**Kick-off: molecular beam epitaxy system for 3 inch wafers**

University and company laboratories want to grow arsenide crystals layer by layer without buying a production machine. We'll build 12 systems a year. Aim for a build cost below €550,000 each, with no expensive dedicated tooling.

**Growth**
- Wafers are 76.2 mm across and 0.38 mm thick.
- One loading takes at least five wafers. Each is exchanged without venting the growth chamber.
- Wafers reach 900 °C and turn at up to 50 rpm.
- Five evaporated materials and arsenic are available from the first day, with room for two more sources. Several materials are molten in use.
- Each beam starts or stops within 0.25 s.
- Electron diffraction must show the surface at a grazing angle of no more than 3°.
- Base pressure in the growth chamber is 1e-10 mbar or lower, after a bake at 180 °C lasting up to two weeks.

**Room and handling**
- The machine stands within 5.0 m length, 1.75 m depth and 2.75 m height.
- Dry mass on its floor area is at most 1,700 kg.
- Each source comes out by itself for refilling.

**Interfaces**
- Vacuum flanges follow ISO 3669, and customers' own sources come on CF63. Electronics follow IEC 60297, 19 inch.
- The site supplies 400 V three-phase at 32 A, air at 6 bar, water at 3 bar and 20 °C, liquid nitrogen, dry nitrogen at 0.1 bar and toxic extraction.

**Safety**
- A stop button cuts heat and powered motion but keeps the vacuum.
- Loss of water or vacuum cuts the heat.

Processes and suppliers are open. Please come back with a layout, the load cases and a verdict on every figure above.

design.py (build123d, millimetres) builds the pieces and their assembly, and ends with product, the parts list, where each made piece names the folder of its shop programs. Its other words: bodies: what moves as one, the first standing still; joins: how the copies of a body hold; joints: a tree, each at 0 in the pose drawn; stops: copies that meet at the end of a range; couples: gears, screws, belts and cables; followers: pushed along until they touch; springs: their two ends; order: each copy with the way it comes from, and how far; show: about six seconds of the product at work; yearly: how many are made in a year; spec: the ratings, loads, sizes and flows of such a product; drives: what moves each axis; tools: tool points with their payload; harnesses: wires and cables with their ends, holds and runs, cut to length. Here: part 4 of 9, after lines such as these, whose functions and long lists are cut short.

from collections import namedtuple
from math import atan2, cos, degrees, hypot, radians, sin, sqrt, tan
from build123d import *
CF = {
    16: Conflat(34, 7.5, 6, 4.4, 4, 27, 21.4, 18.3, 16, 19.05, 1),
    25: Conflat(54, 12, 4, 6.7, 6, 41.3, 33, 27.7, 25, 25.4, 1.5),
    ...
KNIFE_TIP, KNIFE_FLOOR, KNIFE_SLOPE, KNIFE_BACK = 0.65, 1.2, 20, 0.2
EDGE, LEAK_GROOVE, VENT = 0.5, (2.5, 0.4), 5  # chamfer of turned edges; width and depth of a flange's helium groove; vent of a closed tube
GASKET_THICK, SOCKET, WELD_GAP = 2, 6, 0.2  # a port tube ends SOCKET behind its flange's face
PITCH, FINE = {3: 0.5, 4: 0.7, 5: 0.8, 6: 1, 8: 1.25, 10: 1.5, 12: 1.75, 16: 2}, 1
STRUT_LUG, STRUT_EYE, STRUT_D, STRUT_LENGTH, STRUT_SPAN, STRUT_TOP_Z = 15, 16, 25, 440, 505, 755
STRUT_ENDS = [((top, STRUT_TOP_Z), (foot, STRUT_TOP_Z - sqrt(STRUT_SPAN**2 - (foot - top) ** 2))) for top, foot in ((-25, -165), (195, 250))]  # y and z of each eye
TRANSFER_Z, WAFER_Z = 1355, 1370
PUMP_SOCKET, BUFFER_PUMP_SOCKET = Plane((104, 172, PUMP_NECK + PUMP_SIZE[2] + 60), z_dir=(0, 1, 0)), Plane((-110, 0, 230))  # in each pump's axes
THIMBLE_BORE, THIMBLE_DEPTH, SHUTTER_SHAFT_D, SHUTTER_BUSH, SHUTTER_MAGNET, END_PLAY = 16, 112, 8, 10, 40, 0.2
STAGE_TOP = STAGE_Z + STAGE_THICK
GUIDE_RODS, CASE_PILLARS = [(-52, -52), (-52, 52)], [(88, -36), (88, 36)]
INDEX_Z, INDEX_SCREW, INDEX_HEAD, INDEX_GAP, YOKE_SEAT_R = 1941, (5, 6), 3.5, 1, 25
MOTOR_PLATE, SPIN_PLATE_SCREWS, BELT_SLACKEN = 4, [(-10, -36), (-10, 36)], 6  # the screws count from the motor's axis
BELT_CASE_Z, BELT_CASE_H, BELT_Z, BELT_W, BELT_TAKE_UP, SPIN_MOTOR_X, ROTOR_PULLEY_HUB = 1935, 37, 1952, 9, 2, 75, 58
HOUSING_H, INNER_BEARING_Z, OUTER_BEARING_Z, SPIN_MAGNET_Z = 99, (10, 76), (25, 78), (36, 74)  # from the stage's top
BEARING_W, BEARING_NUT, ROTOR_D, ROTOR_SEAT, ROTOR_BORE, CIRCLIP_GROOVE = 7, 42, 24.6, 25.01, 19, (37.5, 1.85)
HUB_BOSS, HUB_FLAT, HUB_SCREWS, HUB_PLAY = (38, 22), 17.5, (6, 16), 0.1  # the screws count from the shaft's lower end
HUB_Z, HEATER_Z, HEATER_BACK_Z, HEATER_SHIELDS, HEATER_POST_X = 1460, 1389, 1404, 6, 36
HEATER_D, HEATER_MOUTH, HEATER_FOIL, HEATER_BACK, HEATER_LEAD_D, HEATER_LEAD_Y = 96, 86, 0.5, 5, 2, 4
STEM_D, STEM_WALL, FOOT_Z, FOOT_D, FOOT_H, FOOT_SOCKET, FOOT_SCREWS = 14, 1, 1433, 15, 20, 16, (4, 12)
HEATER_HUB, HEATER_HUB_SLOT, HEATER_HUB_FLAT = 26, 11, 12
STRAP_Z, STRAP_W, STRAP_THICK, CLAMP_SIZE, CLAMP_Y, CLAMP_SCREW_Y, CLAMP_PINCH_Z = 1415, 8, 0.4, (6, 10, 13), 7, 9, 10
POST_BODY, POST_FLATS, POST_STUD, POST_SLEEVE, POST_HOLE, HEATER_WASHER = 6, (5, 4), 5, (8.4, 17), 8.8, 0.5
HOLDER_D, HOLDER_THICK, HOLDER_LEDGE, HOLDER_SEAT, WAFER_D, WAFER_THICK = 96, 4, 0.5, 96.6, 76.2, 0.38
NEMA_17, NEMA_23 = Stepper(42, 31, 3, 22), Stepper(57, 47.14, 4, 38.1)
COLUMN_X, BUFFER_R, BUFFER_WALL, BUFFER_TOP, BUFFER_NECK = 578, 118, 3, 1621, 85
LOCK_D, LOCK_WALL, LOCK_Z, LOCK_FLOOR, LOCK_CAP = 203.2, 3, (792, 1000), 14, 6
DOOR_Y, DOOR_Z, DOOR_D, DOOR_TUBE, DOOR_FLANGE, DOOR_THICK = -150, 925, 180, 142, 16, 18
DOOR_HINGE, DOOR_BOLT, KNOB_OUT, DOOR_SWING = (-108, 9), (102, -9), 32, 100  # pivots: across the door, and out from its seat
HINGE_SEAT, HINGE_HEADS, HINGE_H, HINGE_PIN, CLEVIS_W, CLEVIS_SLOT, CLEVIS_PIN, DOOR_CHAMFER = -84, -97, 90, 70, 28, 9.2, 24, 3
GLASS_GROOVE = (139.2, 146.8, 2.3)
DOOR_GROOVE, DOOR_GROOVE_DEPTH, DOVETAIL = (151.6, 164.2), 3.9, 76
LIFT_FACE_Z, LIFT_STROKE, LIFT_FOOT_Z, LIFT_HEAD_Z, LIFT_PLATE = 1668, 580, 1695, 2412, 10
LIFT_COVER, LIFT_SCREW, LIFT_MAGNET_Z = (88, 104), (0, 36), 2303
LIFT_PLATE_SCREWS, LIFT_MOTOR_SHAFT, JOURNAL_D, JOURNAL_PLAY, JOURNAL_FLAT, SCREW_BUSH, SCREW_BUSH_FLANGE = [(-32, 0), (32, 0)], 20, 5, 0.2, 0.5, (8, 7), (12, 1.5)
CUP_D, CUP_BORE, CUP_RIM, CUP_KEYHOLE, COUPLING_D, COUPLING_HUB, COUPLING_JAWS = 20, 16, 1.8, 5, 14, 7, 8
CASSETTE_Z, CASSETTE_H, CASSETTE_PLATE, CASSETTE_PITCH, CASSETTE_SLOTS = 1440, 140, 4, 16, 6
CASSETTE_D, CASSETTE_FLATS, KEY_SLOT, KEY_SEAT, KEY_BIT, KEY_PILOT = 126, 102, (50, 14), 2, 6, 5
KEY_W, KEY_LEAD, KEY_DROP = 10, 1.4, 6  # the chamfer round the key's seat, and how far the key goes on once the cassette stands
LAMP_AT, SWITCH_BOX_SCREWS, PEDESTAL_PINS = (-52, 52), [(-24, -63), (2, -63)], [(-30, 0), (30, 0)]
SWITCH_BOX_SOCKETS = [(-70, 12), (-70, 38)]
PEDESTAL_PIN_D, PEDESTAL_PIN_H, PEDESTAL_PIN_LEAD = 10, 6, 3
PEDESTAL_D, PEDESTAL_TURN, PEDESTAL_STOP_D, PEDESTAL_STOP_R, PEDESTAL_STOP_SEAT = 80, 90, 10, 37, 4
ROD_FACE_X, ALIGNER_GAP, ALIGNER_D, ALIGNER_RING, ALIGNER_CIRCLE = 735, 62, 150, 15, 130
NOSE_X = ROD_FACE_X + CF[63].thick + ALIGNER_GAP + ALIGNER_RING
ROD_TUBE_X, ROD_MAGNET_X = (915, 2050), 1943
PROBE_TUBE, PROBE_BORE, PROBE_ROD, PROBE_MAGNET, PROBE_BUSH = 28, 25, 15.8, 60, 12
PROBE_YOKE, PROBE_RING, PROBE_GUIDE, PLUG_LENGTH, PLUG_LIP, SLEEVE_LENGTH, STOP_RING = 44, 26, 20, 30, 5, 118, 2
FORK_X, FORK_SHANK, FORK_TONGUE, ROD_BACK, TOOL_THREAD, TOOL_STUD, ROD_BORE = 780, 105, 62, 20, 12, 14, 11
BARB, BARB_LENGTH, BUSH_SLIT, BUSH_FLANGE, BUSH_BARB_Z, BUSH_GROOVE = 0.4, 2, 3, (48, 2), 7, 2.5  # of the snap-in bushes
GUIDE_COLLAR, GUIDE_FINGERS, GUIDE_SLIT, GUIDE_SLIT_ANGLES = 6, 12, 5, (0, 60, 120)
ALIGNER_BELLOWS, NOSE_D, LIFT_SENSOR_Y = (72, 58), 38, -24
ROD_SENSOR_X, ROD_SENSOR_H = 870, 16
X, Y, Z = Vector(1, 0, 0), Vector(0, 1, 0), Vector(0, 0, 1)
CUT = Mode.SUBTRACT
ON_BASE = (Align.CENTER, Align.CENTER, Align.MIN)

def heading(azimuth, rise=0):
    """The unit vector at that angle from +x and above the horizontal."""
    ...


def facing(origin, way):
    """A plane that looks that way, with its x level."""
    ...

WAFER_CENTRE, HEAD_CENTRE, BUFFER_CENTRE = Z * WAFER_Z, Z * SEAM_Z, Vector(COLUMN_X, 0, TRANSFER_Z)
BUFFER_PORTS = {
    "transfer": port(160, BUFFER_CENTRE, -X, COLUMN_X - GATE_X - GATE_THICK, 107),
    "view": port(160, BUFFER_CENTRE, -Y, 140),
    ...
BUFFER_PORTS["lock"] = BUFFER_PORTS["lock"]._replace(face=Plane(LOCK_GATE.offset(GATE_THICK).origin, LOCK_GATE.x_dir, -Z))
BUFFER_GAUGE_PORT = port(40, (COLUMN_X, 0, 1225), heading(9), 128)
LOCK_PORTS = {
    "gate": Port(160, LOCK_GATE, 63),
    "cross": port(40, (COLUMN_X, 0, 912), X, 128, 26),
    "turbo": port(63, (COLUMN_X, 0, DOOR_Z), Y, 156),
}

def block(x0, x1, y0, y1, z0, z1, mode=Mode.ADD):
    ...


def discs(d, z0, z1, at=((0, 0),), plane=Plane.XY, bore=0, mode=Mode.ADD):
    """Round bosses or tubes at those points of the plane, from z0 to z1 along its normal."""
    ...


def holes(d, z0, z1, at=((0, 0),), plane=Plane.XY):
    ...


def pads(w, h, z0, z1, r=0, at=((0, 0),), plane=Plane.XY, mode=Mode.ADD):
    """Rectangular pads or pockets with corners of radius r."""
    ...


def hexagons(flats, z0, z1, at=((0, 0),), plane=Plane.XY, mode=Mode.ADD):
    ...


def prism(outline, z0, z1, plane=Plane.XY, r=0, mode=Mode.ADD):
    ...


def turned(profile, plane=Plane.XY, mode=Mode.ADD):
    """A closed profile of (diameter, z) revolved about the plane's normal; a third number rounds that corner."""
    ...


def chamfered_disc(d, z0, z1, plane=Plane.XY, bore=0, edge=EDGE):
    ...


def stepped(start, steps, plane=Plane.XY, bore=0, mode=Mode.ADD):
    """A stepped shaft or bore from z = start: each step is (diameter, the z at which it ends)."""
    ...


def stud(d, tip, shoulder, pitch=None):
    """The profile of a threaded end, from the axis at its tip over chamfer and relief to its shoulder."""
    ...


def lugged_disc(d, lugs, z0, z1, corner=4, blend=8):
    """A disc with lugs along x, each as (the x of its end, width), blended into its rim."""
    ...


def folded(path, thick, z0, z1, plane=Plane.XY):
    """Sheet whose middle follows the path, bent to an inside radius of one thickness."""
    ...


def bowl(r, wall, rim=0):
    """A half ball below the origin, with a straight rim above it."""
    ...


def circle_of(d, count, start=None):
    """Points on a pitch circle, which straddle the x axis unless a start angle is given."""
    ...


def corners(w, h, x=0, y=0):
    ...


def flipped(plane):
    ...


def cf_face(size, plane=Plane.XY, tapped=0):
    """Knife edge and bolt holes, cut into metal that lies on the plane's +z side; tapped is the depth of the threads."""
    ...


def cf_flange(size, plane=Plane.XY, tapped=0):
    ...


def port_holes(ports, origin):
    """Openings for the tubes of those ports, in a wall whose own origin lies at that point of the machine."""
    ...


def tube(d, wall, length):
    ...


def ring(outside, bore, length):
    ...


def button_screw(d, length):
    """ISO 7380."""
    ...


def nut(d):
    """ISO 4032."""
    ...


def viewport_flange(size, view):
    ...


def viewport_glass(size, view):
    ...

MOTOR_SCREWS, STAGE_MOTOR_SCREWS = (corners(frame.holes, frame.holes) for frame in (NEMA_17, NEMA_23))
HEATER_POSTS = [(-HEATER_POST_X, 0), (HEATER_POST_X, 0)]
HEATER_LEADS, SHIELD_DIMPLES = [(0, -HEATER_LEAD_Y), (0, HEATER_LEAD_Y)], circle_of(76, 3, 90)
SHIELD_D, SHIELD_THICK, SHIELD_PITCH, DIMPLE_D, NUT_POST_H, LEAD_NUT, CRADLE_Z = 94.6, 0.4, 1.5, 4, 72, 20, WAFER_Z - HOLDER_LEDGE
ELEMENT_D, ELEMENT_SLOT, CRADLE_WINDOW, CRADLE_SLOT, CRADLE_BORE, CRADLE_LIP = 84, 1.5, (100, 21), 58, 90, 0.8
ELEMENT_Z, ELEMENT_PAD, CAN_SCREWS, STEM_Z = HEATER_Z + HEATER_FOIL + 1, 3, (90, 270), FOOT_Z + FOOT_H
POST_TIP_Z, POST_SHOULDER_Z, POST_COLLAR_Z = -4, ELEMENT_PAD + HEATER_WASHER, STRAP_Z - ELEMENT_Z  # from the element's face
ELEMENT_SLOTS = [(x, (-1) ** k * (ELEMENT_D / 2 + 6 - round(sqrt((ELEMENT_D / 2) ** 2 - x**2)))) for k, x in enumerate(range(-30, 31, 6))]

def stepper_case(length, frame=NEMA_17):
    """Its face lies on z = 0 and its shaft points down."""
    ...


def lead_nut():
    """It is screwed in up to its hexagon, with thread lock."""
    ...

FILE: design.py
def make_belt_case():
    """It stays on in the bake; the motor's pulley and the belt lift out through its top."""
    with BuildPart() as part:
        pads(156, 92, 0, BELT_CASE_H, 10, [(33, 0)])
        prism([(-38, -38), (20, -38), (98, -21), (98, 21), (20, 38), (-38, 38)], 0, BELT_CASE_H - 6, r=7, mode=CUT)
        holes(68, 0, BELT_CASE_H)
        prism([(0, -26), (70, -26), (97, -20), (97, 20), (70, 26), (0, 26)], 0, BELT_CASE_H, r=7, mode=CUT)
        holes(8, 0, 50, plane=radial(90, 0, INDEX_Z - BELT_CASE_Z))
        holes(4, BELT_CASE_H - 10, BELT_CASE_H, [(SPIN_MOTOR_X + x, y) for x, y in SPIN_PLATE_SCREWS])
        holes(6.6, 0, BELT_CASE_H, CASE_PILLARS)
    return part.part


def motor_holes():
    holes(NEMA_17.pilot + 0.3, 0, MOTOR_PLATE)
    holes(3.4, 0, MOTOR_PLATE, MOTOR_SCREWS)


def make_spin_motor_plate():
    """The belt case's lid, on two screws from above. It slides out to tension the belt, and in to let the motor come off"""
    side = [(-47, 44), (3, 44), (3, 29), (30, 29)]
    with BuildPart() as part:
        prism([*[(x, -y) for x, y in side], *reversed(side)], 0, MOTOR_PLATE, r=3)
        motor_holes()
        with BuildSketch():
            with Locations(*[(x + (BELT_SLACKEN - BELT_TAKE_UP) / 2, y) for x, y in SPIN_PLATE_SCREWS]):
                SlotCenterToCenter(BELT_SLACKEN + BELT_TAKE_UP, 4.5)
        extrude(amount=MOTOR_PLATE, mode=CUT)
    return part.part


def make_case_pillar():
    high = BELT_CASE_Z - STAGE_TOP
    with BuildPart() as part:
        hexagons(13, 0, high)
        discs(6, -10, 0)
        holes(6, high - 14, high)
    return part.part


def make_heater_feedthrough():
    with BuildPart() as part:
        cf_flange(16)
        stepped(CF[16].thick, [(16, 50), (20, 76)])
        stepped(0, [(5, 32), (24, 112)], facing((0, 0, 18), -X))
        discs(16, -18, 0, [(-100, 18)], Plane.XZ)  # sockets for the heater and the thermocouple
        discs(14, -16, 0, [(0, 64)], Plane.XZ)
        discs(HEATER_LEAD_D, STRAP_Z + 2 - STAGE_TOP - HOUSING_H, 2, HEATER_LEADS)  # molybdenum leads
        discs(1.5, HEATER_Z + 4 - STAGE_TOP - HOUSING_H, 2)  # the thermocouple ends just behind the element
    return part.part


def make_heater_stem():
    return tube(STEM_D, STEM_WALL, STAGE_TOP + HOUSING_H + KNIFE_FLOOR - STEM_Z)


def make_stem_foot():
    """The stem's solid end, to which the heater is screwed. It carries the insulator, and passes the gasket and the rotor"""
    with BuildPart() as part:
        chamfered_disc(FOOT_D, 0, FOOT_H, bore=2.1)
        holes(HEATER_LEAD_D + 2, 0, FOOT_H, HEATER_LEADS)
        holes(3, 0, FOOT_D, [(0, z) for z in FOOT_SCREWS], Plane.YZ)
    return part.part


def make_lead_insulator():
    """Keeps the two leads and the thermocouple apart in the stem"""
    length = STAGE_TOP + HOUSING_H - STEM_Z + 0.7
    with BuildPart() as part:
        discs(STEM_D - 2 * STEM_WALL - 0.3, 0, length, bore=1.8)
        holes(HEATER_LEAD_D + 0.3, 0, length, HEATER_LEADS)
    return part.part


def make_lead_clamp():
    """One screw pinches the lead and another holds the strap, so that the stem draws out upward once both clamps are off"""
    w, d, h = CLAMP_SIZE
    with BuildPart() as part:
        pads(w, d, 0, h, at=[(0, CLAMP_Y)])
        holes(HEATER_LEAD_D + 0.1, 0, h, HEATER_LEADS[1:])
        holes(3, 0, 7, [(0, CLAMP_SCREW_Y)])
        holes(3, 0, CLAMP_Y + d / 2, plane=radial(90, HEATER_LEAD_Y - 0.8, CLAMP_PINCH_Z))
    return part.part


def make_heater_strap():
    """Carries the current from a lead, a quarter turn round, to a post. Its 80 mm of foil follow the 1.2 by which the stem outgrows the leads"""
    half = STRAP_W / 2
    with BuildPart() as part:
        with BuildSketch():
            Circle(HEATER_POST_X + half)
            with Locations((-half, 0)):
                Rectangle(HEATER_D, HEATER_D, align=Align.MIN, mode=Mode.INTERSECT)
            Circle(HEATER_POST_X - half, mode=CUT)
            with Locations((0, CLAMP_SCREW_Y - half)):
                Rectangle(STRAP_W, HEATER_POST_X - CLAMP_SCREW_Y + half, align=(Align.CENTER, Align.MIN))
            fillet(vertices().sort_by_distance((half, HEATER_POST_X - half, 0))[0], half)
            with Locations(HEATER_POSTS[1]):
                Circle(half)
        extrude(amount=STRAP_THICK)
        holes(3.4, 0, STRAP_THICK, [HEATER_POSTS[1], (0, CLAMP_SCREW_Y)])
    return part.part


def make_heater_back():
    """The lead clamps stand in the slot of its hub. Two screws draw the stem's foot against one cheek, and it grows freely toward the other."""
    socket, r = FOOT_Z - HEATER_BACK_Z, HEATER_HUB / 2
    top = socket + FOOT_SOCKET
    with BuildPart() as part:
        stepped(0, [(HEATER_D - 2 * HEATER_FOIL - 0.1, HEATER_BACK), (HEATER_HUB, top)], bore=4.2)
        holes(FOOT_D + 0.1, socket, top)
        block(-HEATER_HUB_SLOT / 2, HEATER_HUB_SLOT / 2, -r, r, HEATER_BACK, top, CUT)
        block(HEATER_HUB_FLAT, HEATER_HUB, -r, r, socket, top, CUT)
        holes(3.4, 0, r, [(0, socket + z) for z in FOOT_SCREWS], Plane.YZ)
        holes(POST_HOLE, 0, HEATER_BACK, HEATER_POSTS)
        for azimuth in CAN_SCREWS:
            holes(3, HEATER_D / 2 - 10, HEATER_D / 2, plane=radial(azimuth, 0, HEATER_BACK / 2))
    return part.part


def make_heater_can():
    """A spun cup whose floor is open but for a lip; it comes off its two screws for a new element."""
    foil, high = HEATER_FOIL, HEATER_BACK_Z + HEATER_BACK + 2 - HEATER_Z
    with BuildPart() as part:
        turned([(HEATER_MOUTH, 0), (HEATER_D, 0, 3 * foil), (HEATER_D, high), (HEATER_D - 2 * foil, high), (HEATER_D - 2 * foil, foil, 2 * foil), (HEATER_MOUTH, foil)])
        for azimuth in CAN_SCREWS:
            holes(3.4, 0, HEATER_D, plane=radial(azimuth, 0, HEATER_BACK_Z + HEATER_BACK / 2 - HEATER_Z))
    return part.part


def make_heater_insulator():
    with BuildPart() as part:
        discs(HEATER_D - 6 * HEATER_FOIL, 0, 1, bore=4)
        holes(POST_HOLE, 0, 1, HEATER_POSTS)
    return part.part


def make_heater_element():
    """A disc that slots from alternate sides turn into one winding track of 2 ohms, 720 W at 38 V, between two thick pads."""
    with BuildPart() as part:
        discs(ELEMENT_D, 0, ELEMENT_PAD)
        pads(62, ELEMENT_D + 2, 1, ELEMENT_PAD, mode=CUT)
        with BuildSketch():
            with Locations(*ELEMENT_SLOTS):
                SlotOverall(ELEMENT_D, ELEMENT_SLOT, rotation=90)
        extrude(amount=1, mode=CUT)
        holes(3.4, 0, ELEMENT_PAD, HEATER_POSTS)
    return part.part


def make_heater_post():
    """A nut at each end clamps the element's pad and the strap against its shoulders, while a spanner holds its flats."""
    flats, high = POST_FLATS
    with BuildPart() as part:
        stepped(POST_TIP_Z, [(3, POST_SHOULDER_Z), (POST_BODY, POST_COLLAR_Z), (3, POST_COLLAR_Z + POST_STUD)])
        chamfer([*part.edges().group_by(Axis.Z)[0], *part.edges().group_by(Axis.Z)[-1]], 0.4)
        pads(POST_BODY, 2, POST_COLLAR_Z - high, POST_COLLAR_Z, 0, [(0, side * (flats / 2 + 1)) for side in (-1, 1)], mode=CUT)
    return part.part


def make_contact_washer():
    """Lies on each side of the element's pad, and springs back as the post grows"""
    return ring(POST_BODY, 3.2, HEATER_WASHER)


def make_heater_washer():
    return ring(7, 3.2, HEATER_WASHER)


def make_heater_nut():
    return nut(3)


def vented_button_screw(length):
    with BuildPart() as part:
        add(button_screw(3, length))
        holes(0.8, -length, 2)
    return part.part


def make_heater_screw_m3x5():
    return vented_button_screw(5)


def make_heater_screw_m3x8():
    return vented_button_screw(8)


def make_post_sleeve():
    """Keeps the shields and the heater's back off a live post"""
    return ring(POST_SLEEVE[0], POST_BODY + 0.3, POST_SLEEVE[1])


def dimples(points):
    rise = SHIELD_PITCH - SHIELD_THICK
    for z, mode in ((SHIELD_THICK, Mode.ADD), (0, CUT)):
        with Locations(*[(x, y, z) for x, y in points]):
            Cone(DIMPLE_D / 2 + rise, DIMPLE_D / 2, rise, align=ON_BASE, mode=mode)


def make_heater_shield():
    """Three dimples space it from the next one, which lies half a turn round."""
    with BuildPart() as part:
        discs(SHIELD_D, 0, SHIELD_THICK, bore=6)
        holes(POST_HOLE, 0, SHIELD_THICK, HEATER_POSTS)
        dimples(SHIELD_DIMPLES)
    return part.part


def radial(azimuth, r, z):
    return facing(heading(azimuth) * r + Z * z, heading(azimuth))


CRADLE_SCREWS = (90, 210, 330)


def make_cradle_hub():
    """Two screws draw the shaft against one side of its bore, and fix the cradle's turn."""
    boss, high = HUB_BOSS
    with BuildPart() as part:
        stepped(-8, [(109.9, 0), HUB_BOSS], bore=ROTOR_BORE)
        turned([(0, 0), (ROTOR_D + HUB_PLAY, 0), (ROTOR_D + HUB_PLAY, high - 1), (ROTOR_D + 2, high), (0, high)], mode=CUT)
        block(-boss, boss, -boss, -HUB_FLAT, 1, high, CUT)
        holes(3.4, 0, boss, [(0, z) for z in HUB_SCREWS], Plane.XZ)
        for azimuth in CRADLE_SCREWS:
            holes(3, 47, 55, plane=radial(azimuth, 0, -4))
    return part.part


def make_cradle():
    """A cup with the holder's seat on z = 0; the holder enters by the wide windows and the fork drops through the slot."""
    high = HUB_Z - CRADLE_Z
    with BuildPart() as part:
        turned([(CRADLE_BORE, -CRADLE_LIP), (116, -CRADLE_LIP), (116, high), (110, high), (110, 2), (HOLDER_SEAT + 1.6, 2), (HOLDER_SEAT, 1), (HOLDER_SEAT, 0), (CRADLE_BORE, 0)])
        pads(*CRADLE_WINDOW, -60, 60, 2, [(0, 2 + CRADLE_WINDOW[1] / 2)], Plane.YZ, CUT)
        block(-60, 60, -CRADLE_SLOT / 2, CRADLE_SLOT / 2, -2, 3, CUT)
        for azimuth in CRADLE_SCREWS:
            holes(3.4, 50, 60, plane=radial(azimuth, 0, high - 4))
    return part.part


def make_wafer_holder():
    with BuildPart() as part:
        discs(HOLDER_D, 0, HOLDER_THICK)
        chamfer(part.edges().group_by(Axis.Z)[0], 0.8)  # leads it into the seats of cradle, fork and cassette
        stepped(0, [(WAFER_D - 4.2, HOLDER_LEDGE), (WAFER_D + 0.6, HOLDER_THICK)], mode=CUT)  # pocket for a 3 inch wafer to SEMI M1
    return part.part


def make_wafer():
    flat = sqrt((WAFER_D / 2) ** 2 - 11.1**2)
    with BuildPart() as part:
        discs(WAFER_D, 0, WAFER_THICK)
        block(flat, WAFER_D, -20, 20, 0, WAFER_THICK, CUT)
    return part.part


def make_backing_disc():
    with BuildPart() as part:
        discs(WAFER_D, 0, 2)
    return part.part

# ---------------------------------------------------------------- Buffer chamber and load lock

BUFFER_CAP, CROSS_ARM, PEDESTAL_Z = 12, 63, CASSETTE_Z - LIFT_STROKE
LOCK_BASE = LOCK_Z[0] - LOCK_FLOOR
PEDESTAL_STOP_AT = circle_of(2 * PEDESTAL_STOP_R, 1, 90 + PEDESTAL_TURN / 2)[0]
CROSS_ARMS = [Plane((0, CROSS_ARM, CROSS_ARM), X, Y), Plane((0, -CROSS_ARM, CROSS_ARM), X, -Y)]
HINGE_SCREWS, RETAINER_SCREWS = [(-20, -9), (20, -9)], circle_of(160, 4)


def make_buffer_half_shell():
    with BuildPart() as part:
        bowl(BUFFER_R, BUFFER_WALL)
        port_holes(BUFFER_PORTS.values(), BUFFER_CENTRE)
    return part.part


def make_buffer_lower_tube():
    lock = BUFFER_PORTS["lock"]
    with BuildPart() as part:
        discs(CF[160].tube, 0, lock.length, bore=CF[160].tube - 2 * CF[160].wall)
        port_holes([BUFFER_GAUGE_PORT], lock.face.offset(-SOCKET).origin)
    return part.part


def make_buffer_upper_tube():
    return tube(CF[160].tube, CF[160].wall, BUFFER_TOP - TRANSFER_Z - BUFFER_NECK)


def make_buffer_cap():
    with BuildPart() as part:
        discs(CF[160].tube, 0, BUFFER_CAP, bore=CF[40].tube + WELD_GAP)
        holes(4, BUFFER_CAP - 8, BUFFER_CAP, SWITCH_BOX_SCREWS)
    return part.part


def make_buffer_window_frame():
    return viewport_flange(160, 152)


def make_buffer_window_glass():
    return viewport_glass(160, 152)


def make_buffer_ion_pump():
    with BuildPart() as part:
        pads(350, 208, 62, 190, 8)
        for z in (62, 187):  # gaps between the pole pieces and their covers
            pads(330, 5, z, z + 3, 0, [(0, -90), (0, 90)], mode=CUT)
        pads(6, 5, 72, 180, 0, corners(350, 180), mode=CUT)
        cf_flange(63)
        discs(CF[63].tube, CF[63].thick, 62)
        holes(63, 0, 170)
        discs(20, -40, 0, plane=BUFFER_PUMP_SOCKET)  # high-voltage socket
    return part.part


def make_lock_body():
    with BuildPart() as part:
        discs(LOCK_D, 0, LOCK_Z[1] - LOCK_Z[0], bore=LOCK_D - 2 * LOCK_WALL)
        port_holes([LOCK_PORTS["cross"], LOCK_PORTS["turbo"]], (COLUMN_X, 0, LOCK_Z[0]))
        holes(DOOR_TUBE + WELD_GAP, 0, LOCK_D, [(0, DOOR_Z - LOCK_Z[0])], Plane.XZ)
    return part.part


def make_lock_cap():
    with BuildPart() as part:
        discs(LOCK_D, 0, LOCK_CAP)
        fillet(part.edges().group_by(Axis.Z)[-1], 5)
        holes(CF[160].tube + WELD_GAP, 0, LOCK_CAP)
    return part.part


def make_lock_floor():
    with BuildPart() as part:
        discs(LOCK_D, 0, LOCK_FLOOR)
        fillet(part.edges().group_by(Axis.Z)[0], 5)
        for at in ((0, 0), LAMP_AT):
            cf_face(16, Plane((*at, 0)), tapped=11)
            holes(16, 0, LOCK_FLOOR, [at])
        holes(PEDESTAL_STOP_D + 0.1, LOCK_FLOOR - PEDESTAL_STOP_SEAT, LOCK_FLOOR, [PEDESTAL_STOP_AT])
    return part.part


def make_strut_lug():
    eyes = [(y, z - LOCK_BASE) for (y, z), _ in STRUT_ENDS]
    with BuildPart() as part:
        block(eyes[0][0] - 18, eyes[1][0] + 18, eyes[0][1] - 18, 0, 0, STRUT_LUG)
        fillet(part.edges().filter_by(Axis.Z).group_by(Axis.Y)[0], 15)
        holes(12, 0, STRUT_LUG, eyes)
    return part.part


def make_door_tube():
    return tube(DOOR_TUBE, 3, -DOOR_Y - SOCKET - 68)


def make_door_flange():
    (x, z), (inner, outer) = DOOR_BOLT, DOOR_GROOVE
    undercut = 2 * DOOR_GROOVE_DEPTH / tan(radians(DOVETAIL))
    with BuildPart() as part:
        lugged_disc(DOOR_D, [(x + 18, CLEVIS_W)], -DOOR_FLANGE, 0)  # the lug is the swing bolt's clevis
        pads(25, CLEVIS_SLOT, -DOOR_FLANGE, 0, 3.2, [(x, 0)], mode=CUT)
        block(x, x + 18, -CLEVIS_SLOT / 2, CLEVIS_SLOT / 2, z - 4, 0, CUT)
        holes(8, -CLEVIS_W / 2, CLEVIS_PIN + 1 - CLEVIS_W / 2, [DOOR_BOLT], Plane.XZ)  # blind below, so that the pin can't drop out
        block(-DOOR_D, HINGE_SEAT, -50, 50, -DOOR_FLANGE, 0, CUT)
        holes(5, HINGE_SEAT, HINGE_SEAT + 11, HINGE_SCREWS, Plane.YZ)
        stepped(-DOOR_FLANGE, [(DOOR_TUBE + WELD_GAP, -SOCKET), (DOOR_TUBE - 6, 0)], mode=CUT)
        turned([(inner, 0), (inner - undercut, -DOOR_GROOVE_DEPTH), (outer, -DOOR_GROOVE_DEPTH), (outer, 0)], mode=CUT)  # half dovetail; the ring is stretched into it
    return part.part


def make_door_seal():
    with BuildPart() as part:
        Torus(77.5, 2.5)
    return part.part


def make_door_hinge_block():
    """Its back wall stops the door."""
    (x, z), half, back = DOOR_HINGE, HINGE_H / 2, DOOR_HINGE[0] - 17
    wall = (DOOR_THICK / 2 - 10 * cos(radians(DOOR_SWING))) / sin(radians(DOOR_SWING))
    with BuildPart() as part:
        block(back, HINGE_SEAT, -half, half, -DOOR_FLANGE, -1)
        block(back, x + 12, -half, half, -1, z + 10)
        pads(40, 44, -1, z + 10, 3.2, [(x - round(wall, 2) + 20, 0)], mode=CUT)
        holes(8, -half, HINGE_PIN + 7 - half, [DOOR_HINGE], Plane.XZ)  # blind below, so that the pin can't drop out
        holes(5.5, back, HINGE_SEAT, HINGE_SCREWS, Plane.YZ)
        holes(10, back, HINGE_HEADS, HINGE_SCREWS, Plane.YZ)
    return part.part


def make_lock_door():
    with BuildPart() as part:
        lugged_disc(DOOR_D, [(DOOR_HINGE[0] - 8, 43.8), (DOOR_BOLT[0] + 11, CLEVIS_W)], 0, DOOR_THICK)
        pads(30, CLEVIS_SLOT, 0, DOOR_THICK, 4.3, [(DOOR_BOLT[0] + 11, 0)], mode=CUT)
        chamfer(part.edges().group_by(Axis.Z)[-1], DOOR_CHAMFER)
        prism([(DOOR_HINGE[0] - 8, 0), (DOOR_HINGE[0] - 4, 0), (DOOR_HINGE[0] - 8, 4)], -30, 30, Plane.XZ, mode=CUT)  # the heel clears the hinge block
        holes(8.1, -22, 22, [DOOR_HINGE], Plane.XZ)
        stepped(0, [(134, 5), (150.5, 13), (168.4, DOOR_THICK)], mode=CUT)
        holes(3, 4, 13, RETAINER_SCREWS)
        discs(GLASS_GROOVE[1], 5 - GLASS_GROOVE[2], 5, bore=GLASS_GROOVE[0], mode=CUT)
    return part.part


def make_door_glass():
    with BuildPart() as part:
        discs(150, 0, 8)
    return part.part


def make_glass_seal():
    with BuildPart() as part:
        Torus(71.5, 1.5)
    return part.part


def make_glass_retainer():
    with BuildPart() as part:
        discs(168, 0, 3, bore=140)
        holes(3.4, 0, 3, RETAINER_SCREWS)
    return part.part


def dowel(d, length):
    with BuildPart() as part:
        discs(d, 0, length)
        chamfer(part.edges().filter_by(GeomType.CIRCLE), 0.6)
    return part.part


def make_door_pin():
    return dowel(8, HINGE_PIN)


def make_swing_bolt_pin():
    return dowel(8, CLEVIS_PIN)


def make_swing_bolt():
    with BuildPart() as part:
        discs(8, 6, 55)
        discs(18, -4.5, 4.5, plane=Plane.XZ, bore=8.1)
    return part.part


def make_door_knob():
    with BuildPart() as part:
        stepped(0, [(22, 10), (44, 30)])
        fillet(part.edges().group_by(Axis.Z)[-1], 6)
        holes(8, 10, 30, circle_of(48, 10))
        holes(8, 0, 30)
    return part.part


def make_lock_cross():
    with BuildPart() as part:
        cf_flange(40)
        for arm in CROSS_ARMS:
            cf_flange(40, flipped(arm), tapped=CF[40].thick)
        for plane, d in ((Plane.XY, CF[40].tube), (flipped(CROSS_ARMS[0]), 37)):
            discs(d, 5, 2 * CROSS_ARM - 5, plane=plane)
        for plane, d in ((Plane.XY, 35), (flipped(CROSS_ARMS[0]), 34)):
            holes(d, 0, 2 * CROSS_ARM, plane=plane)
        stepped(2 * CROSS_ARM - 12, [(CF[40].outside, 2 * CROSS_ARM + 8), (44, 2 * CROSS_ARM + 16)])
    return part.part


def make_lock_gauge():
    with BuildPart() as part:
        cf_flange(40)
        stepped(CF[40].thick, [(26, 22), (40, 48)])
        holes(18, 0, 30)
    return part.part


def make_vent_valve():
    with BuildPart() as part:
        cf_flange(40)
        stepped(CF[40].thick, [(16, 42), (26, 66)])
        discs(11, 0, 24, [(0, 55)], Plane.XZ, bore=6)
        holes(6, 0, 40)
    return part.part


def make_turbo_pump():
    foreline = Plane((0, 0, 130), X, -Y)
    with BuildPart() as part:
        cf_flange(63)
        stepped(CF[63].thick, [(70, 62), (94, 160)])
        turned([(0, 40), (20, 40), (20, 70.7), (30, 72), (30, 75), (0, 75)], foreline)
        stepped(40, [(16, 72.5), (17.2, 75)], foreline, mode=CUT)
        holes(63, 0, 30)
    return part.part


def make_bake_lamp():
    with BuildPart() as part:
        cf_flange(16)
        stepped(-205, [(13, -40), (9, 5), (16, 60)])
    return part.part


def make_pedestal_drive_body():
    with BuildPart() as part:
        cf_flange(16)
        stepped(CF[16].thick, [(18, 46), (32, 62)])
        holes(6.05, 0, 62)
    return part.part


def make_pedestal_drive_knob():
    with BuildPart() as part:
        stepped(LOCK_BASE - PEDESTAL_Z + 4, [(6, 62), (34, 88)])
    return part.part


def make_pedestal():
    """The ends of the notch in its rim meet the stop: at one the key finds its seat, at the other the slot"""
    with BuildPart() as part:
        stepped(-20, [(18, -4), (PEDESTAL_D, 0)])
        discs(PEDESTAL_PIN_D, 0, PEDESTAL_PIN_H, PEDESTAL_PINS)
        chamfer(part.edges().group_by(Axis.Z)[-1], PEDESTAL_PIN_LEAD)
        with BuildSketch() as notch:
            with Locations((0, -PEDESTAL_STOP_D / sqrt(2))):
                Rectangle(PEDESTAL_D, PEDESTAL_D, 45, Align.MIN)
            Circle(PEDESTAL_STOP_R - PEDESTAL_STOP_D / 2 - 1, mode=CUT)
            fillet(notch.vertices().group_by(Axis.Y)[0], 3.5)
        extrude(amount=-4, mode=CUT)
        holes(6.1, -20, -4)
        holes(4, 0, 9, [(0, -12)], Plane.XZ)
    return part.part


def make_pedestal_stop():
    """A tube, whose bore vents its seat in the lock's floor"""
    return tube(PEDESTAL_STOP_D, 2, PEDESTAL_Z - 1 - LOCK_Z[0] + PEDESTAL_STOP_SEAT)


# ---------------------------------------------------------------- Cassette, lift and transfer rod

SLOT_Z = [21 + CASSETTE_PITCH * k for k in range(CASSETTE_SLOTS)]  # the cassette stays in the lock, where each slot takes its holder level through the door
KEY_Z = CASSETTE_Z + CASSETTE_H - CASSETTE_PLATE + KEY_SEAT
PASS_LEVELS = [TRANSFER_Z - 3 - CASSETTE_Z - z for z in SLOT_Z]  # of the lift, while the rod runs through that slot
HANDOVER = round(TRANSFER_Z + 1.1 - CRADLE_Z, 1)  # of the stage, where the holder meets the fork
KEY_SHANK, LIFT_SOCKET = 24, KNIFE_FLOOR + PROBE_GUIDE
LIFT_ROD = LIFT_HEAD_Z - PLUG_LENGTH - 5 - KEY_Z - KEY_SHANK
TRANSFER_ROD = ROD_TUBE_X[1] - 5 - ROD_BACK - FORK_X - FORK_SHANK
LIFT_MAGNET_AT, ROD_MAGNET_AT = LIFT_MAGNET_Z - KEY_Z - KEY_SHANK, ROD_MAGNET_X - FORK_X - FORK_SHANK  # from each rod's tool end, as are its bushes
LIFT_BUSHES = [LIFT_MAGNET_AT + PROBE_MAGNET, LIFT_MAGNET_AT - PROBE_BUSH]
ROD_BUSHES = [ROD_MAGNET_AT + PROBE_MAGNET, ROD_MAGNET_AT - PROBE_BUSH, ROD_TUBE_X[0] - FORK_SHANK]
COVER_SHEET, COVER_TOP, COMB_D, COMB_W = 1.5, 2430, 118, 40
LIFT_TOP = LIFT_HEAD_Z + LIFT_PLATE
COUPLING_Z = LIFT_TOP + MOTOR_PLATE - LIFT_MOTOR_SHAFT - COUPLING_JAWS - COUPLING_HUB
CUP_FLOOR_Z = COUPLING_Z - SCREW_BUSH_FLANGE[1]
CARRIAGE_GROOVE_D, CARRIAGE_GROOVE_Z = PROBE_YOKE + 2 * BARB + 0.1, PROBE_BUSH - BUSH_BARB_Z - 0.1
ROD_THREAD = (TOOL_THREAD, (0, 0, 0), (0, 0, TOOL_STUD + 4))


def cassette_plate():
    """Two flats let the fork's shank reach the end slots."""
    discs(CASSETTE_D, 0, CASSETTE_PLATE)
    pads(CASSETTE_FLATS, 2 * CASSETTE_D, 0, CASSETTE_PLATE, mode=Mode.INTERSECT)
    holes(20, 0, CASSETTE_PLATE, circle_of(88, 4))  # lets the lamp through


def make_cassette_floor():
    with BuildPart() as part:
        cassette_plate()
        holes(PEDESTAL_PIN_D + 0.4, 0, CASSETTE_PLATE, PEDESTAL_PINS)
        holes(40, 0, CASSETTE_PLATE)
    return part.part


def make_cassette_roof():
    """The lift's key passes the slot, and after a quarter turn of the pedestal rises into the seat across it; both take it 5 degrees off either way."""
    with BuildPart() as part:
        cassette_plate()
        pads(*KEY_SLOT, 0, CASSETTE_PLATE, 2, mode=CUT)
        pads(KEY_W + 1, KEY_SLOT[0], 0, KEY_SEAT, 3, mode=CUT)
        with BuildSketch():
            RectangleRounded(KEY_W + 1 + 2 * KEY_LEAD, KEY_SLOT[0] + 2 * KEY_LEAD, 3 + KEY_LEAD)
        extrude(amount=KEY_LEAD, taper=45, mode=CUT)
        holes(PROBE_ROD + 1, 0, CASSETTE_PLATE)
    return part.part


def make_cassette_comb():
    """A strip cut from a turned ring, whose grooves are the holders' seats."""
    top, clear = CASSETTE_H - CASSETTE_PLATE, 110
    shelves = [p for z in SLOT_Z for p in ((clear, z - 2), (84, z - 2), (84, z), (HOLDER_SEAT, z), (HOLDER_SEAT, z + 2), (clear, z + 2))]
    with BuildPart() as part:
        turned([(COMB_D, CASSETTE_PLATE), (clear, CASSETTE_PLATE), *shelves, (clear, top), (COMB_D, top)])
        block(-COMB_W / 2, COMB_W / 2, 0, COMB_D, 0, CASSETTE_H, Mode.INTERSECT)
    return part.part


def make_lift_key():
    """Its cone finds the hole in the cassette's roof."""
    with BuildPart() as part:
        lugged_disc(PROBE_ROD, [(side * (KEY_SLOT[0] / 2 - 2), KEY_W) for side in (-1, 1)], -KEY_BIT, 0, corner=2, blend=3.5)
        turned([(0, -KEY_BIT), (PROBE_ROD, -KEY_BIT), (9, -KEY_BIT - KEY_PILOT), (0, -KEY_BIT - KEY_PILOT)])
        turned([*stud(TOOL_THREAD, KEY_SHANK + TOOL_STUD, KEY_SHANK, FINE), (PROBE_ROD, KEY_SHANK), (PROBE_ROD, 0), (0, 0)])
    return part.part


def bush_grooves(bushes):
    """Diameter, start and end of the groove in which each slide bush sits."""
    return [(PROBE_ROD - 2 * BARB, z - 0.1, z + PROBE_BUSH + 0.1) for z in bushes]


def probe_rod(length, bushes):
    with BuildPart() as part:
        discs(PROBE_ROD, 0, length, bore=ROD_BORE)
        holes(TOOL_THREAD, 0, TOOL_STUD + 4)
        holes(2, -PROBE_ROD, 0, [(0, 26)], Plane.XZ)  # vent
        for d, z0, z1 in bush_grooves(bushes):
            discs(PROBE_BORE, z0, z1, bore=d, mode=CUT)
    return part.part


def make_lift_rod():
    return probe_rod(LIFT_ROD, LIFT_BUSHES)


def make_transfer_rod():
    return probe_rod(TRANSFER_ROD, ROD_BUSHES)


def make_probe_guide_bush():
    """Goes in over the rod up to its collar, and six fingers catch behind its seat; three vents let the tube be pumped."""
    outside, bore, barb, root = PROBE_BORE - 0.1, PROBE_ROD + 0.15, PROBE_GUIDE - BARB_LENGTH, PROBE_GUIDE - GUIDE_FINGERS
    with BuildPart() as part:
        stepped(-GUIDE_COLLAR, [(PROBE_TUBE, 0), (outside, PROBE_GUIDE)], bore=bore)
        turned([(bore, barb), (outside + 2 * BARB, barb), (outside, PROBE_GUIDE), (bore, PROBE_GUIDE)])
        holes(outside - 2, root, PROBE_GUIDE)
        holes(2, -GUIDE_COLLAR, root, circle_of(20, 3))
        for angle in GUIDE_SLIT_ANGLES:
            pads(PROBE_TUBE, GUIDE_SLIT, root, PROBE_GUIDE, plane=Plane.XY.rotated((0, 0, angle)), mode=CUT)
    return part.part


def guide_seat(end):
    """The steps of the bore in which a guide bush sits, up to the tube's end."""
    return [(PROBE_BORE, end - BARB_LENGTH - 0.1), (PROBE_BORE + 2 * BARB + 0.1, end)]


def make_probe_slide_bush():
    """Springs into a groove of the rod; the slit vents it, and takes up its growth in the bake."""
    with BuildPart() as part:
        chamfered_disc(PROBE_BORE - 0.2, 0, PROBE_BUSH, bore=PROBE_ROD - 2 * BARB + 0.05)
        block(0, PROBE_BORE, -BUSH_SLIT / 2, BUSH_SLIT / 2, 0, PROBE_BUSH, CUT)
    return part.part


def make_carriage_bush():
    """Slit, so that its barb springs into a groove of the carriage."""
    outside, bore, ramp = PROBE_YOKE - 0.05, PROBE_TUBE + 0.2, BUSH_BARB_Z - BARB_LENGTH
    with BuildPart() as part:
        stepped(0, [(outside, PROBE_BUSH - BUSH_FLANGE[1]), (BUSH_FLANGE[0], PROBE_BUSH)], bore=bore)
        chamfer([part.edges().group_by(Axis.Z)[end].sort_by(SortBy.RADIUS)[-1] for end in (0, -1)], EDGE)
        turned([(bore, ramp), (outside, ramp), (outside + 2 * BARB, BUSH_BARB_Z), (bore, BUSH_BARB_Z)])
        block(0, PROBE_YOKE, -BUSH_SLIT / 2, BUSH_SLIT / 2, 0, PROBE_BUSH, CUT)
    return part.part


def carriage_bore(z0, z1):
    """Takes the magnet rings, and at each end a bush's flange and barb."""
    holes(PROBE_YOKE, z0, z1)
    for end in (flipped(Plane.XY.offset(z0)), Plane.XY.offset(z1)):
        holes(BUSH_FLANGE[0] + 0.5, -BUSH_FLANGE[1], 0, plane=end)
        holes(CARRIAGE_GROOVE_D, -CARRIAGE_GROOVE_Z - BUSH_GROOVE, -CARRIAGE_GROOVE_Z, plane=end)


def make_probe_inner_magnet():
    """Two canned stacks on one hub, which is plug-welded to the rod between them."""
    with BuildPart() as part:
        stepped(0, [(24, 22), (18.5, PROBE_MAGNET - 22), (24, PROBE_MAGNET)], bore=PROBE_ROD + 0.04)
        holes(5, -12, 12, [(0, PROBE_MAGNET / 2)], Plane.XZ)
    return part.part


def make_probe_outer_magnet():
    return ring(PROBE_YOKE - 0.1, PROBE_TUBE + 1, PROBE_RING)


def make_probe_end_plug():
    """The groove keeps the weld's heat at the lip"""
    with BuildPart() as part:
        stepped(-5, [(PROBE_BORE - 0.1, 0), (PROBE_TUBE, PLUG_LIP), (20, PLUG_LIP + 2), (PROBE_TUBE, PLUG_LENGTH)])
        chamfer([*part.edges().group_by(Axis.Z)[0], *part.edges().group_by(Axis.Z)[-1]], EDGE)
        holes(6, PLUG_LENGTH - 15, PLUG_LENGTH)
    return part.part


def make_lift_flange():
    with BuildPart() as part:
        cf_flange(40)
        discs(36, CF[40].thick, LIFT_FOOT_Z - LIFT_FACE_Z)
        stepped(0, [*guide_seat(LIFT_SOCKET), (PROBE_TUBE + 0.1, LIFT_FOOT_Z - LIFT_FACE_Z)], mode=CUT)
    return part.part


def make_lift_tube():
    return ring(PROBE_TUBE, PROBE_BORE, LIFT_HEAD_Z - PLUG_LENGTH - LIFT_FACE_Z - LIFT_SOCKET)


COVER_SCREW_Y, COVER_TIE_Z, COVER_BULGE = -30, (1780, 2220), 11
COVER_EDGE = 30  # the seam between the cover's far leg and its back


def lift_plate():
    """The outline of both end plates, which the cover wraps."""
    w, d = (size - 2 * COVER_SHEET for size in LIFT_COVER)
    pads(w, d + 10, 0, LIFT_PLATE, 3, [(0, 5)])
    for side in (-1, 1):
        holes(4, -12, 0, plane=facing((side * w / 2, COVER_SCREW_Y, LIFT_PLATE / 2), X * side))


def make_lift_foot_plate():
    with BuildPart() as part:
        lift_plate()
        stepped(0, [(PROBE_TUBE + 5, 2), (PROBE_TUBE + 0.1, LIFT_PLATE)], mode=CUT)  # the step clears the tube's weld
        holes(SCREW_BUSH[0], 0, LIFT_PLATE, [LIFT_SCREW])
        stepped(0, [(5, 24), (5.5, LIFT_COVER[1] / 2)], radial(-90, 0, LIFT_PLATE / 2), mode=CUT)
    return part.part


def make_lift_head_plate():
    with BuildPart() as part:
        lift_plate()
        holes(6.6, 0, LIFT_PLATE)
        holes(8, 0, LIFT_PLATE, [(0, LIFT_SENSOR_Y)])
        for d, at in ((CUP_D, [(0, 0)]), (6.6, MOTOR_SCREWS), (4, LIFT_PLATE_SCREWS)):
            holes(d, 0, LIFT_PLATE, at, Plane((*LIFT_SCREW, 0)))
    return part.part


def make_lift_carriage():
    """Its lug, which takes the lead nut, points along +x."""
    high, lug = PROBE_MAGNET + 2 * PROBE_BUSH, LEAD_NUT + 4
    with BuildPart() as part:
        lugged_disc(54, [(LIFT_SCREW[1] + 12, 24)], 0, lug, corner=10)
        discs(54, lug, high)
        carriage_bore(0, high)
        holes(14, 0, lug, [(LIFT_SCREW[1], 0)])
    return part.part


def make_lift_motor_case():
    return stepper_case(40)


def journal_flat(z0, z1):
    """The tip of a coupling hub's set screw stands on it."""
    block(JOURNAL_D / 2 - JOURNAL_FLAT, JOURNAL_D, -JOURNAL_D, JOURNAL_D, z0, z1, CUT)


def make_lift_motor_shaft():
    with BuildPart() as part:
        stepped(-LIFT_MOTOR_SHAFT, [(JOURNAL_D, -2), (8, 30)])
        journal_flat(-LIFT_MOTOR_SHAFT, -5)
    return part.part


def make_lift_motor_plate():
    """Two screws from above free the motor, which lifts 25 out of the coupling"""
    with BuildPart() as part:
        pads(78, NEMA_17.size + 2, 0, MOTOR_PLATE, 4)
        motor_holes()
        holes(4.5, 0, MOTOR_PLATE, LIFT_PLATE_SCREWS)
    return part.part


def make_lift_screw_cup():
    """Hangs in the head plate round the coupling, and carries the lead screw; its rim centres the motor's plate"""
    floor = CUP_FLOOR_Z - LIFT_TOP
    with BuildPart() as part:
        stepped(floor - SCREW_BUSH[1], [(CUP_D - 0.4, -LIFT_PLATE), (CUP_D + 0.04, 0), (NEMA_17.pilot, CUP_RIM)], bore=SCREW_BUSH[0])
        chamfer([part.edges().group_by(Axis.Z)[end].sort_by(SortBy.RADIUS)[-1] for end in (0, -1)], EDGE)
        holes(CUP_BORE, floor, CUP_RIM)
        holes(CUP_KEYHOLE, 0, CUP_D, [(0, floor + 5)], Plane.YZ)  # for the key of the lower hub's screw
    return part.part


def make_lift_screw_bush():
    """Runs dry, and stays in for the bake"""
    with BuildPart() as part:
        stepped(-SCREW_BUSH[1], [(SCREW_BUSH[0] + 0.06, 0), SCREW_BUSH_FLANGE], bore=JOURNAL_D + JOURNAL_PLAY)
        chamfer(part.edges().group_by(Axis.Z)[0].sort_by(SortBy.RADIUS)[-1], EDGE)
    return part.part


def coupling_hub():
    """A hub with two jaws, which point along +z"""
    with BuildPart() as part:
        discs(COUPLING_D, 0, COUPLING_HUB + COUPLING_JAWS - 1, bore=JOURNAL_D)
        pads(COUPLING_D, COUPLING_D, COUPLING_HUB, COUPLING_HUB + COUPLING_JAWS, 0, [(side * COUPLING_D / 2,) * 2 for side in (-1, 1)], mode=CUT)
        holes(3, 0, COUPLING_D, [(0, COUPLING_HUB / 2)], Plane.YZ)
    return part.part


def make_coupling_screw_hub():
    return coupling_hub()


def make_coupling_motor_hub():
    return coupling_hub()


def make_lift_lead_screw():
    """A journal at each end runs in a bush; it hangs by the coupling's hub on the upper one."""
    start, end = LIFT_FOOT_Z + LIFT_PLATE + SCREW_BUSH_FLANGE[1] + 1.5, CUP_FLOOR_Z - SCREW_BUSH[1] - END_PLAY
    with BuildPart() as part:
        stepped(LIFT_FOOT_Z - LIFT_TOP, [(JOURNAL_D, start - LIFT_TOP), (8, end - LIFT_TOP), (JOURNAL_D, COUPLING_Z + COUPLING_HUB - LIFT_TOP)])
        journal_flat(COUPLING_Z + 1.8 - LIFT_TOP, COUPLING_Z + COUPLING_HUB - 1.8 - LIFT_TOP)
    return part.part


def make_lift_lead_nut():
    return lead_nut()


def make_lift_cover():
    x, y = ((size - COVER_SHEET) / 2 for size in LIFT_COVER)
    with BuildPart() as part:
        folded([(-x, COVER_EDGE), (-x, -y), (x, -y), (x, LIFT_COVER[1] / 2)], COVER_SHEET, 0, COVER_TOP - LIFT_FOOT_Z)
        holes(4.5, -2 * x, 2 * x, [(COVER_SCREW_Y, z + LIFT_PLATE / 2 - LIFT_FOOT_Z) for z in (LIFT_FOOT_Z, LIFT_HEAD_Z)], Plane.YZ)
        pads(3, 6, -2 * x, 0, 0, [(COVER_EDGE - 13, z - LIFT_FOOT_Z) for z in COVER_TIE_Z], Plane.YZ, CUT)  # for cable ties
        prism([(-5, 570), (35, 570), (15, 710), (5, 710)], 0, 2 * x, Plane.YZ, 3, CUT)  # shows the parked carriage
    return part.part


def make_lift_cover_back():
    """Closes the cover round the screw and the carriage"""
    x, y = ((size - COVER_SHEET) / 2 for size in LIFT_COVER)
    with BuildPart() as part:
        folded([(-x, COVER_EDGE), (-x, y + COVER_BULGE), (x, y + COVER_BULGE), (x, LIFT_COVER[1] / 2)], COVER_SHEET, 0, COVER_TOP - LIFT_FOOT_Z)
        pads(6, 6, -2 * x, 0, 0, [(COVER_EDGE, z - LIFT_FOOT_Z) for z in COVER_TIE_Z], Plane.YZ, CUT)  # for cable ties
    return part.part


def make_lift_sensor():
    """Feels the carriage's magnets when the cassette is parked"""
    with BuildPart() as part:
        discs(8, -28, 16)
        hexagons(13, 0, 4)
    return part.part


def make_rod_sensor():
    """Clipped to the rod's nose, through whose wall it feels the ferritic shank of the fork, from home to the back stop"""
    with BuildPart() as part:
        discs(NOSE_D + 1.2, -5, 5)
        pads(26, ROD_SENSOR_H + 1, -15, 15, 2, [(0, (NOSE_D + ROD_SENSOR_H - 1) / 2)])
        holes(NOSE_D, -15, 15)
    return part.part


def make_lift_switch_box():
    with BuildPart() as part:
        pads(74, 50, 0, 52, 4, [(-25, -70)])
        discs(14, -68, -62, SWITCH_BOX_SOCKETS, Plane.YZ)
        holes(4.5, 0, 5, SWITCH_BOX_SCREWS)
        holes(9, 5, 52, SWITCH_BOX_SCREWS)
    return part.part


ALIGNER_STUDS = circle_of(ALIGNER_CIRCLE, 3, 90)


def make_aligner_flange():
    with BuildPart() as part:
        chamfered_disc(ALIGNER_D, 0, CF[63].thick, bore=ALIGNER_BELLOWS[1])
        cf_face(63)
        holes(8, 0, CF[63].thick, ALIGNER_STUDS)
    return part.part


def make_aligner_bellows():
    return ring(*ALIGNER_BELLOWS, ALIGNER_GAP)


def make_aligner_ring():
    with BuildPart() as part:
        chamfered_disc(ALIGNER_D, 0, ALIGNER_RING)
        stepped(0, [(ALIGNER_BELLOWS[1], ALIGNER_RING - 4), (NOSE_D + 0.1, ALIGNER_RING)], mode=CUT)
        holes(9, 0, ALIGNER_RING, ALIGNER_STUDS)
    return part.part


def make_aligner_stud():
    with BuildPart() as part:
        discs(8, -105, 0)
    return part.part


def make_rod_nose():
    seat = ROD_TUBE_X[0] - NOSE_X
    with BuildPart() as part:
        chamfered_disc(NOSE_D, -4, seat + 10)
        stepped(-4, [(32, seat - PROBE_GUIDE), *guide_seat(seat), (PROBE_TUBE + 0.1, seat + 10)], mode=CUT)
    return part.part


def make_rod_tube():
    return ring(PROBE_TUBE, PROBE_BORE, ROD_TUBE_X[1] - ROD_TUBE_X[0])


def make_rod_sleeve():
    with BuildPart() as part:
        discs(60, -SLEEVE_LENGTH / 2, SLEEVE_LENGTH / 2)
        chamfer(part.edges().filter_by(GeomType.CIRCLE), 2)
        carriage_bore(-SLEEVE_LENGTH / 2, SLEEVE_LENGTH / 2)
        holes(5, -30, 0, plane=Plane.XZ)
    return part.part


def make_sleeve_stop_ring():
    with BuildPart() as part:
        discs(PROBE_TUBE + 9, 0, STOP_RING, [(1, 0)])
        pads(8, 14, 0, STOP_RING, 2, [(-17, 0)])
        holes(PROBE_TUBE, 0, STOP_RING)
        holes(2.5, 0, STOP_RING, [(-18, -4), (-18, 4)])
        block(-22, 0, -1, 1, 0, STOP_RING, CUT)
    return part.part


def make_thumb_screw():
    with BuildPart() as part:
        stepped(0, [(5, 25), (20, 29)])
    return part.part


def make_transfer_fork():
    """Two prongs and a tongue carry the holder by its rim; the origin lies under the holder's centre."""
    half = [(FORK_TONGUE, 7), (54, 7), (46, 11), (22, 11), (8, 27), (-50, 27), (-50, 18), (-4, 18)]
    with BuildPart() as part:
        prism([*half, *[(x, -y) for x, y in reversed(half)]], -2, 2, r=3.5)
        holes(HOLDER_SEAT, 1, 2)
    return part.part


def make_fork_shank():
    """The fork's tongue is welded into its slot"""
    nose = FORK_TONGUE - 7
    with BuildPart() as part:
        turned([*stud(TOOL_THREAD, FORK_SHANK + TOOL_STUD, FORK_SHANK, FINE), (PROBE_ROD, FORK_SHANK), (PROBE_ROD, nose + 1), (PROBE_ROD - 2, nose), (0, nose)])
        pads(PROBE_ROD + 2, 4.1, nose, FORK_TONGUE, mode=CUT)
    return part.part


# ---------------------------------------------------------------- Layout: places, bodies, joins and order of assembly

PLACES, BODIES, JOINS, JOINTS, STOPS, DRIVES, COUPLES = {}, {"frame": []}, [], [], [], [], []


def add_copy(name, place, body=None, **joins):
    """Lists one more copy of a piece, with its body and its joins (weld="Other-1"), and gives its name."""
    PLACES.setdefault(name, []).append(place.location if isinstance(place, Plane) else place)
    copy = f"{name}-{len(PLACES[name])}"
    if body:
        BODIES.setdefault(body, []).append(copy)
    for kind, others in joins.items():
        JOINS.extend([copy, other, kind] for other in ([others] if isinstance(others, str) else others))
    return copy
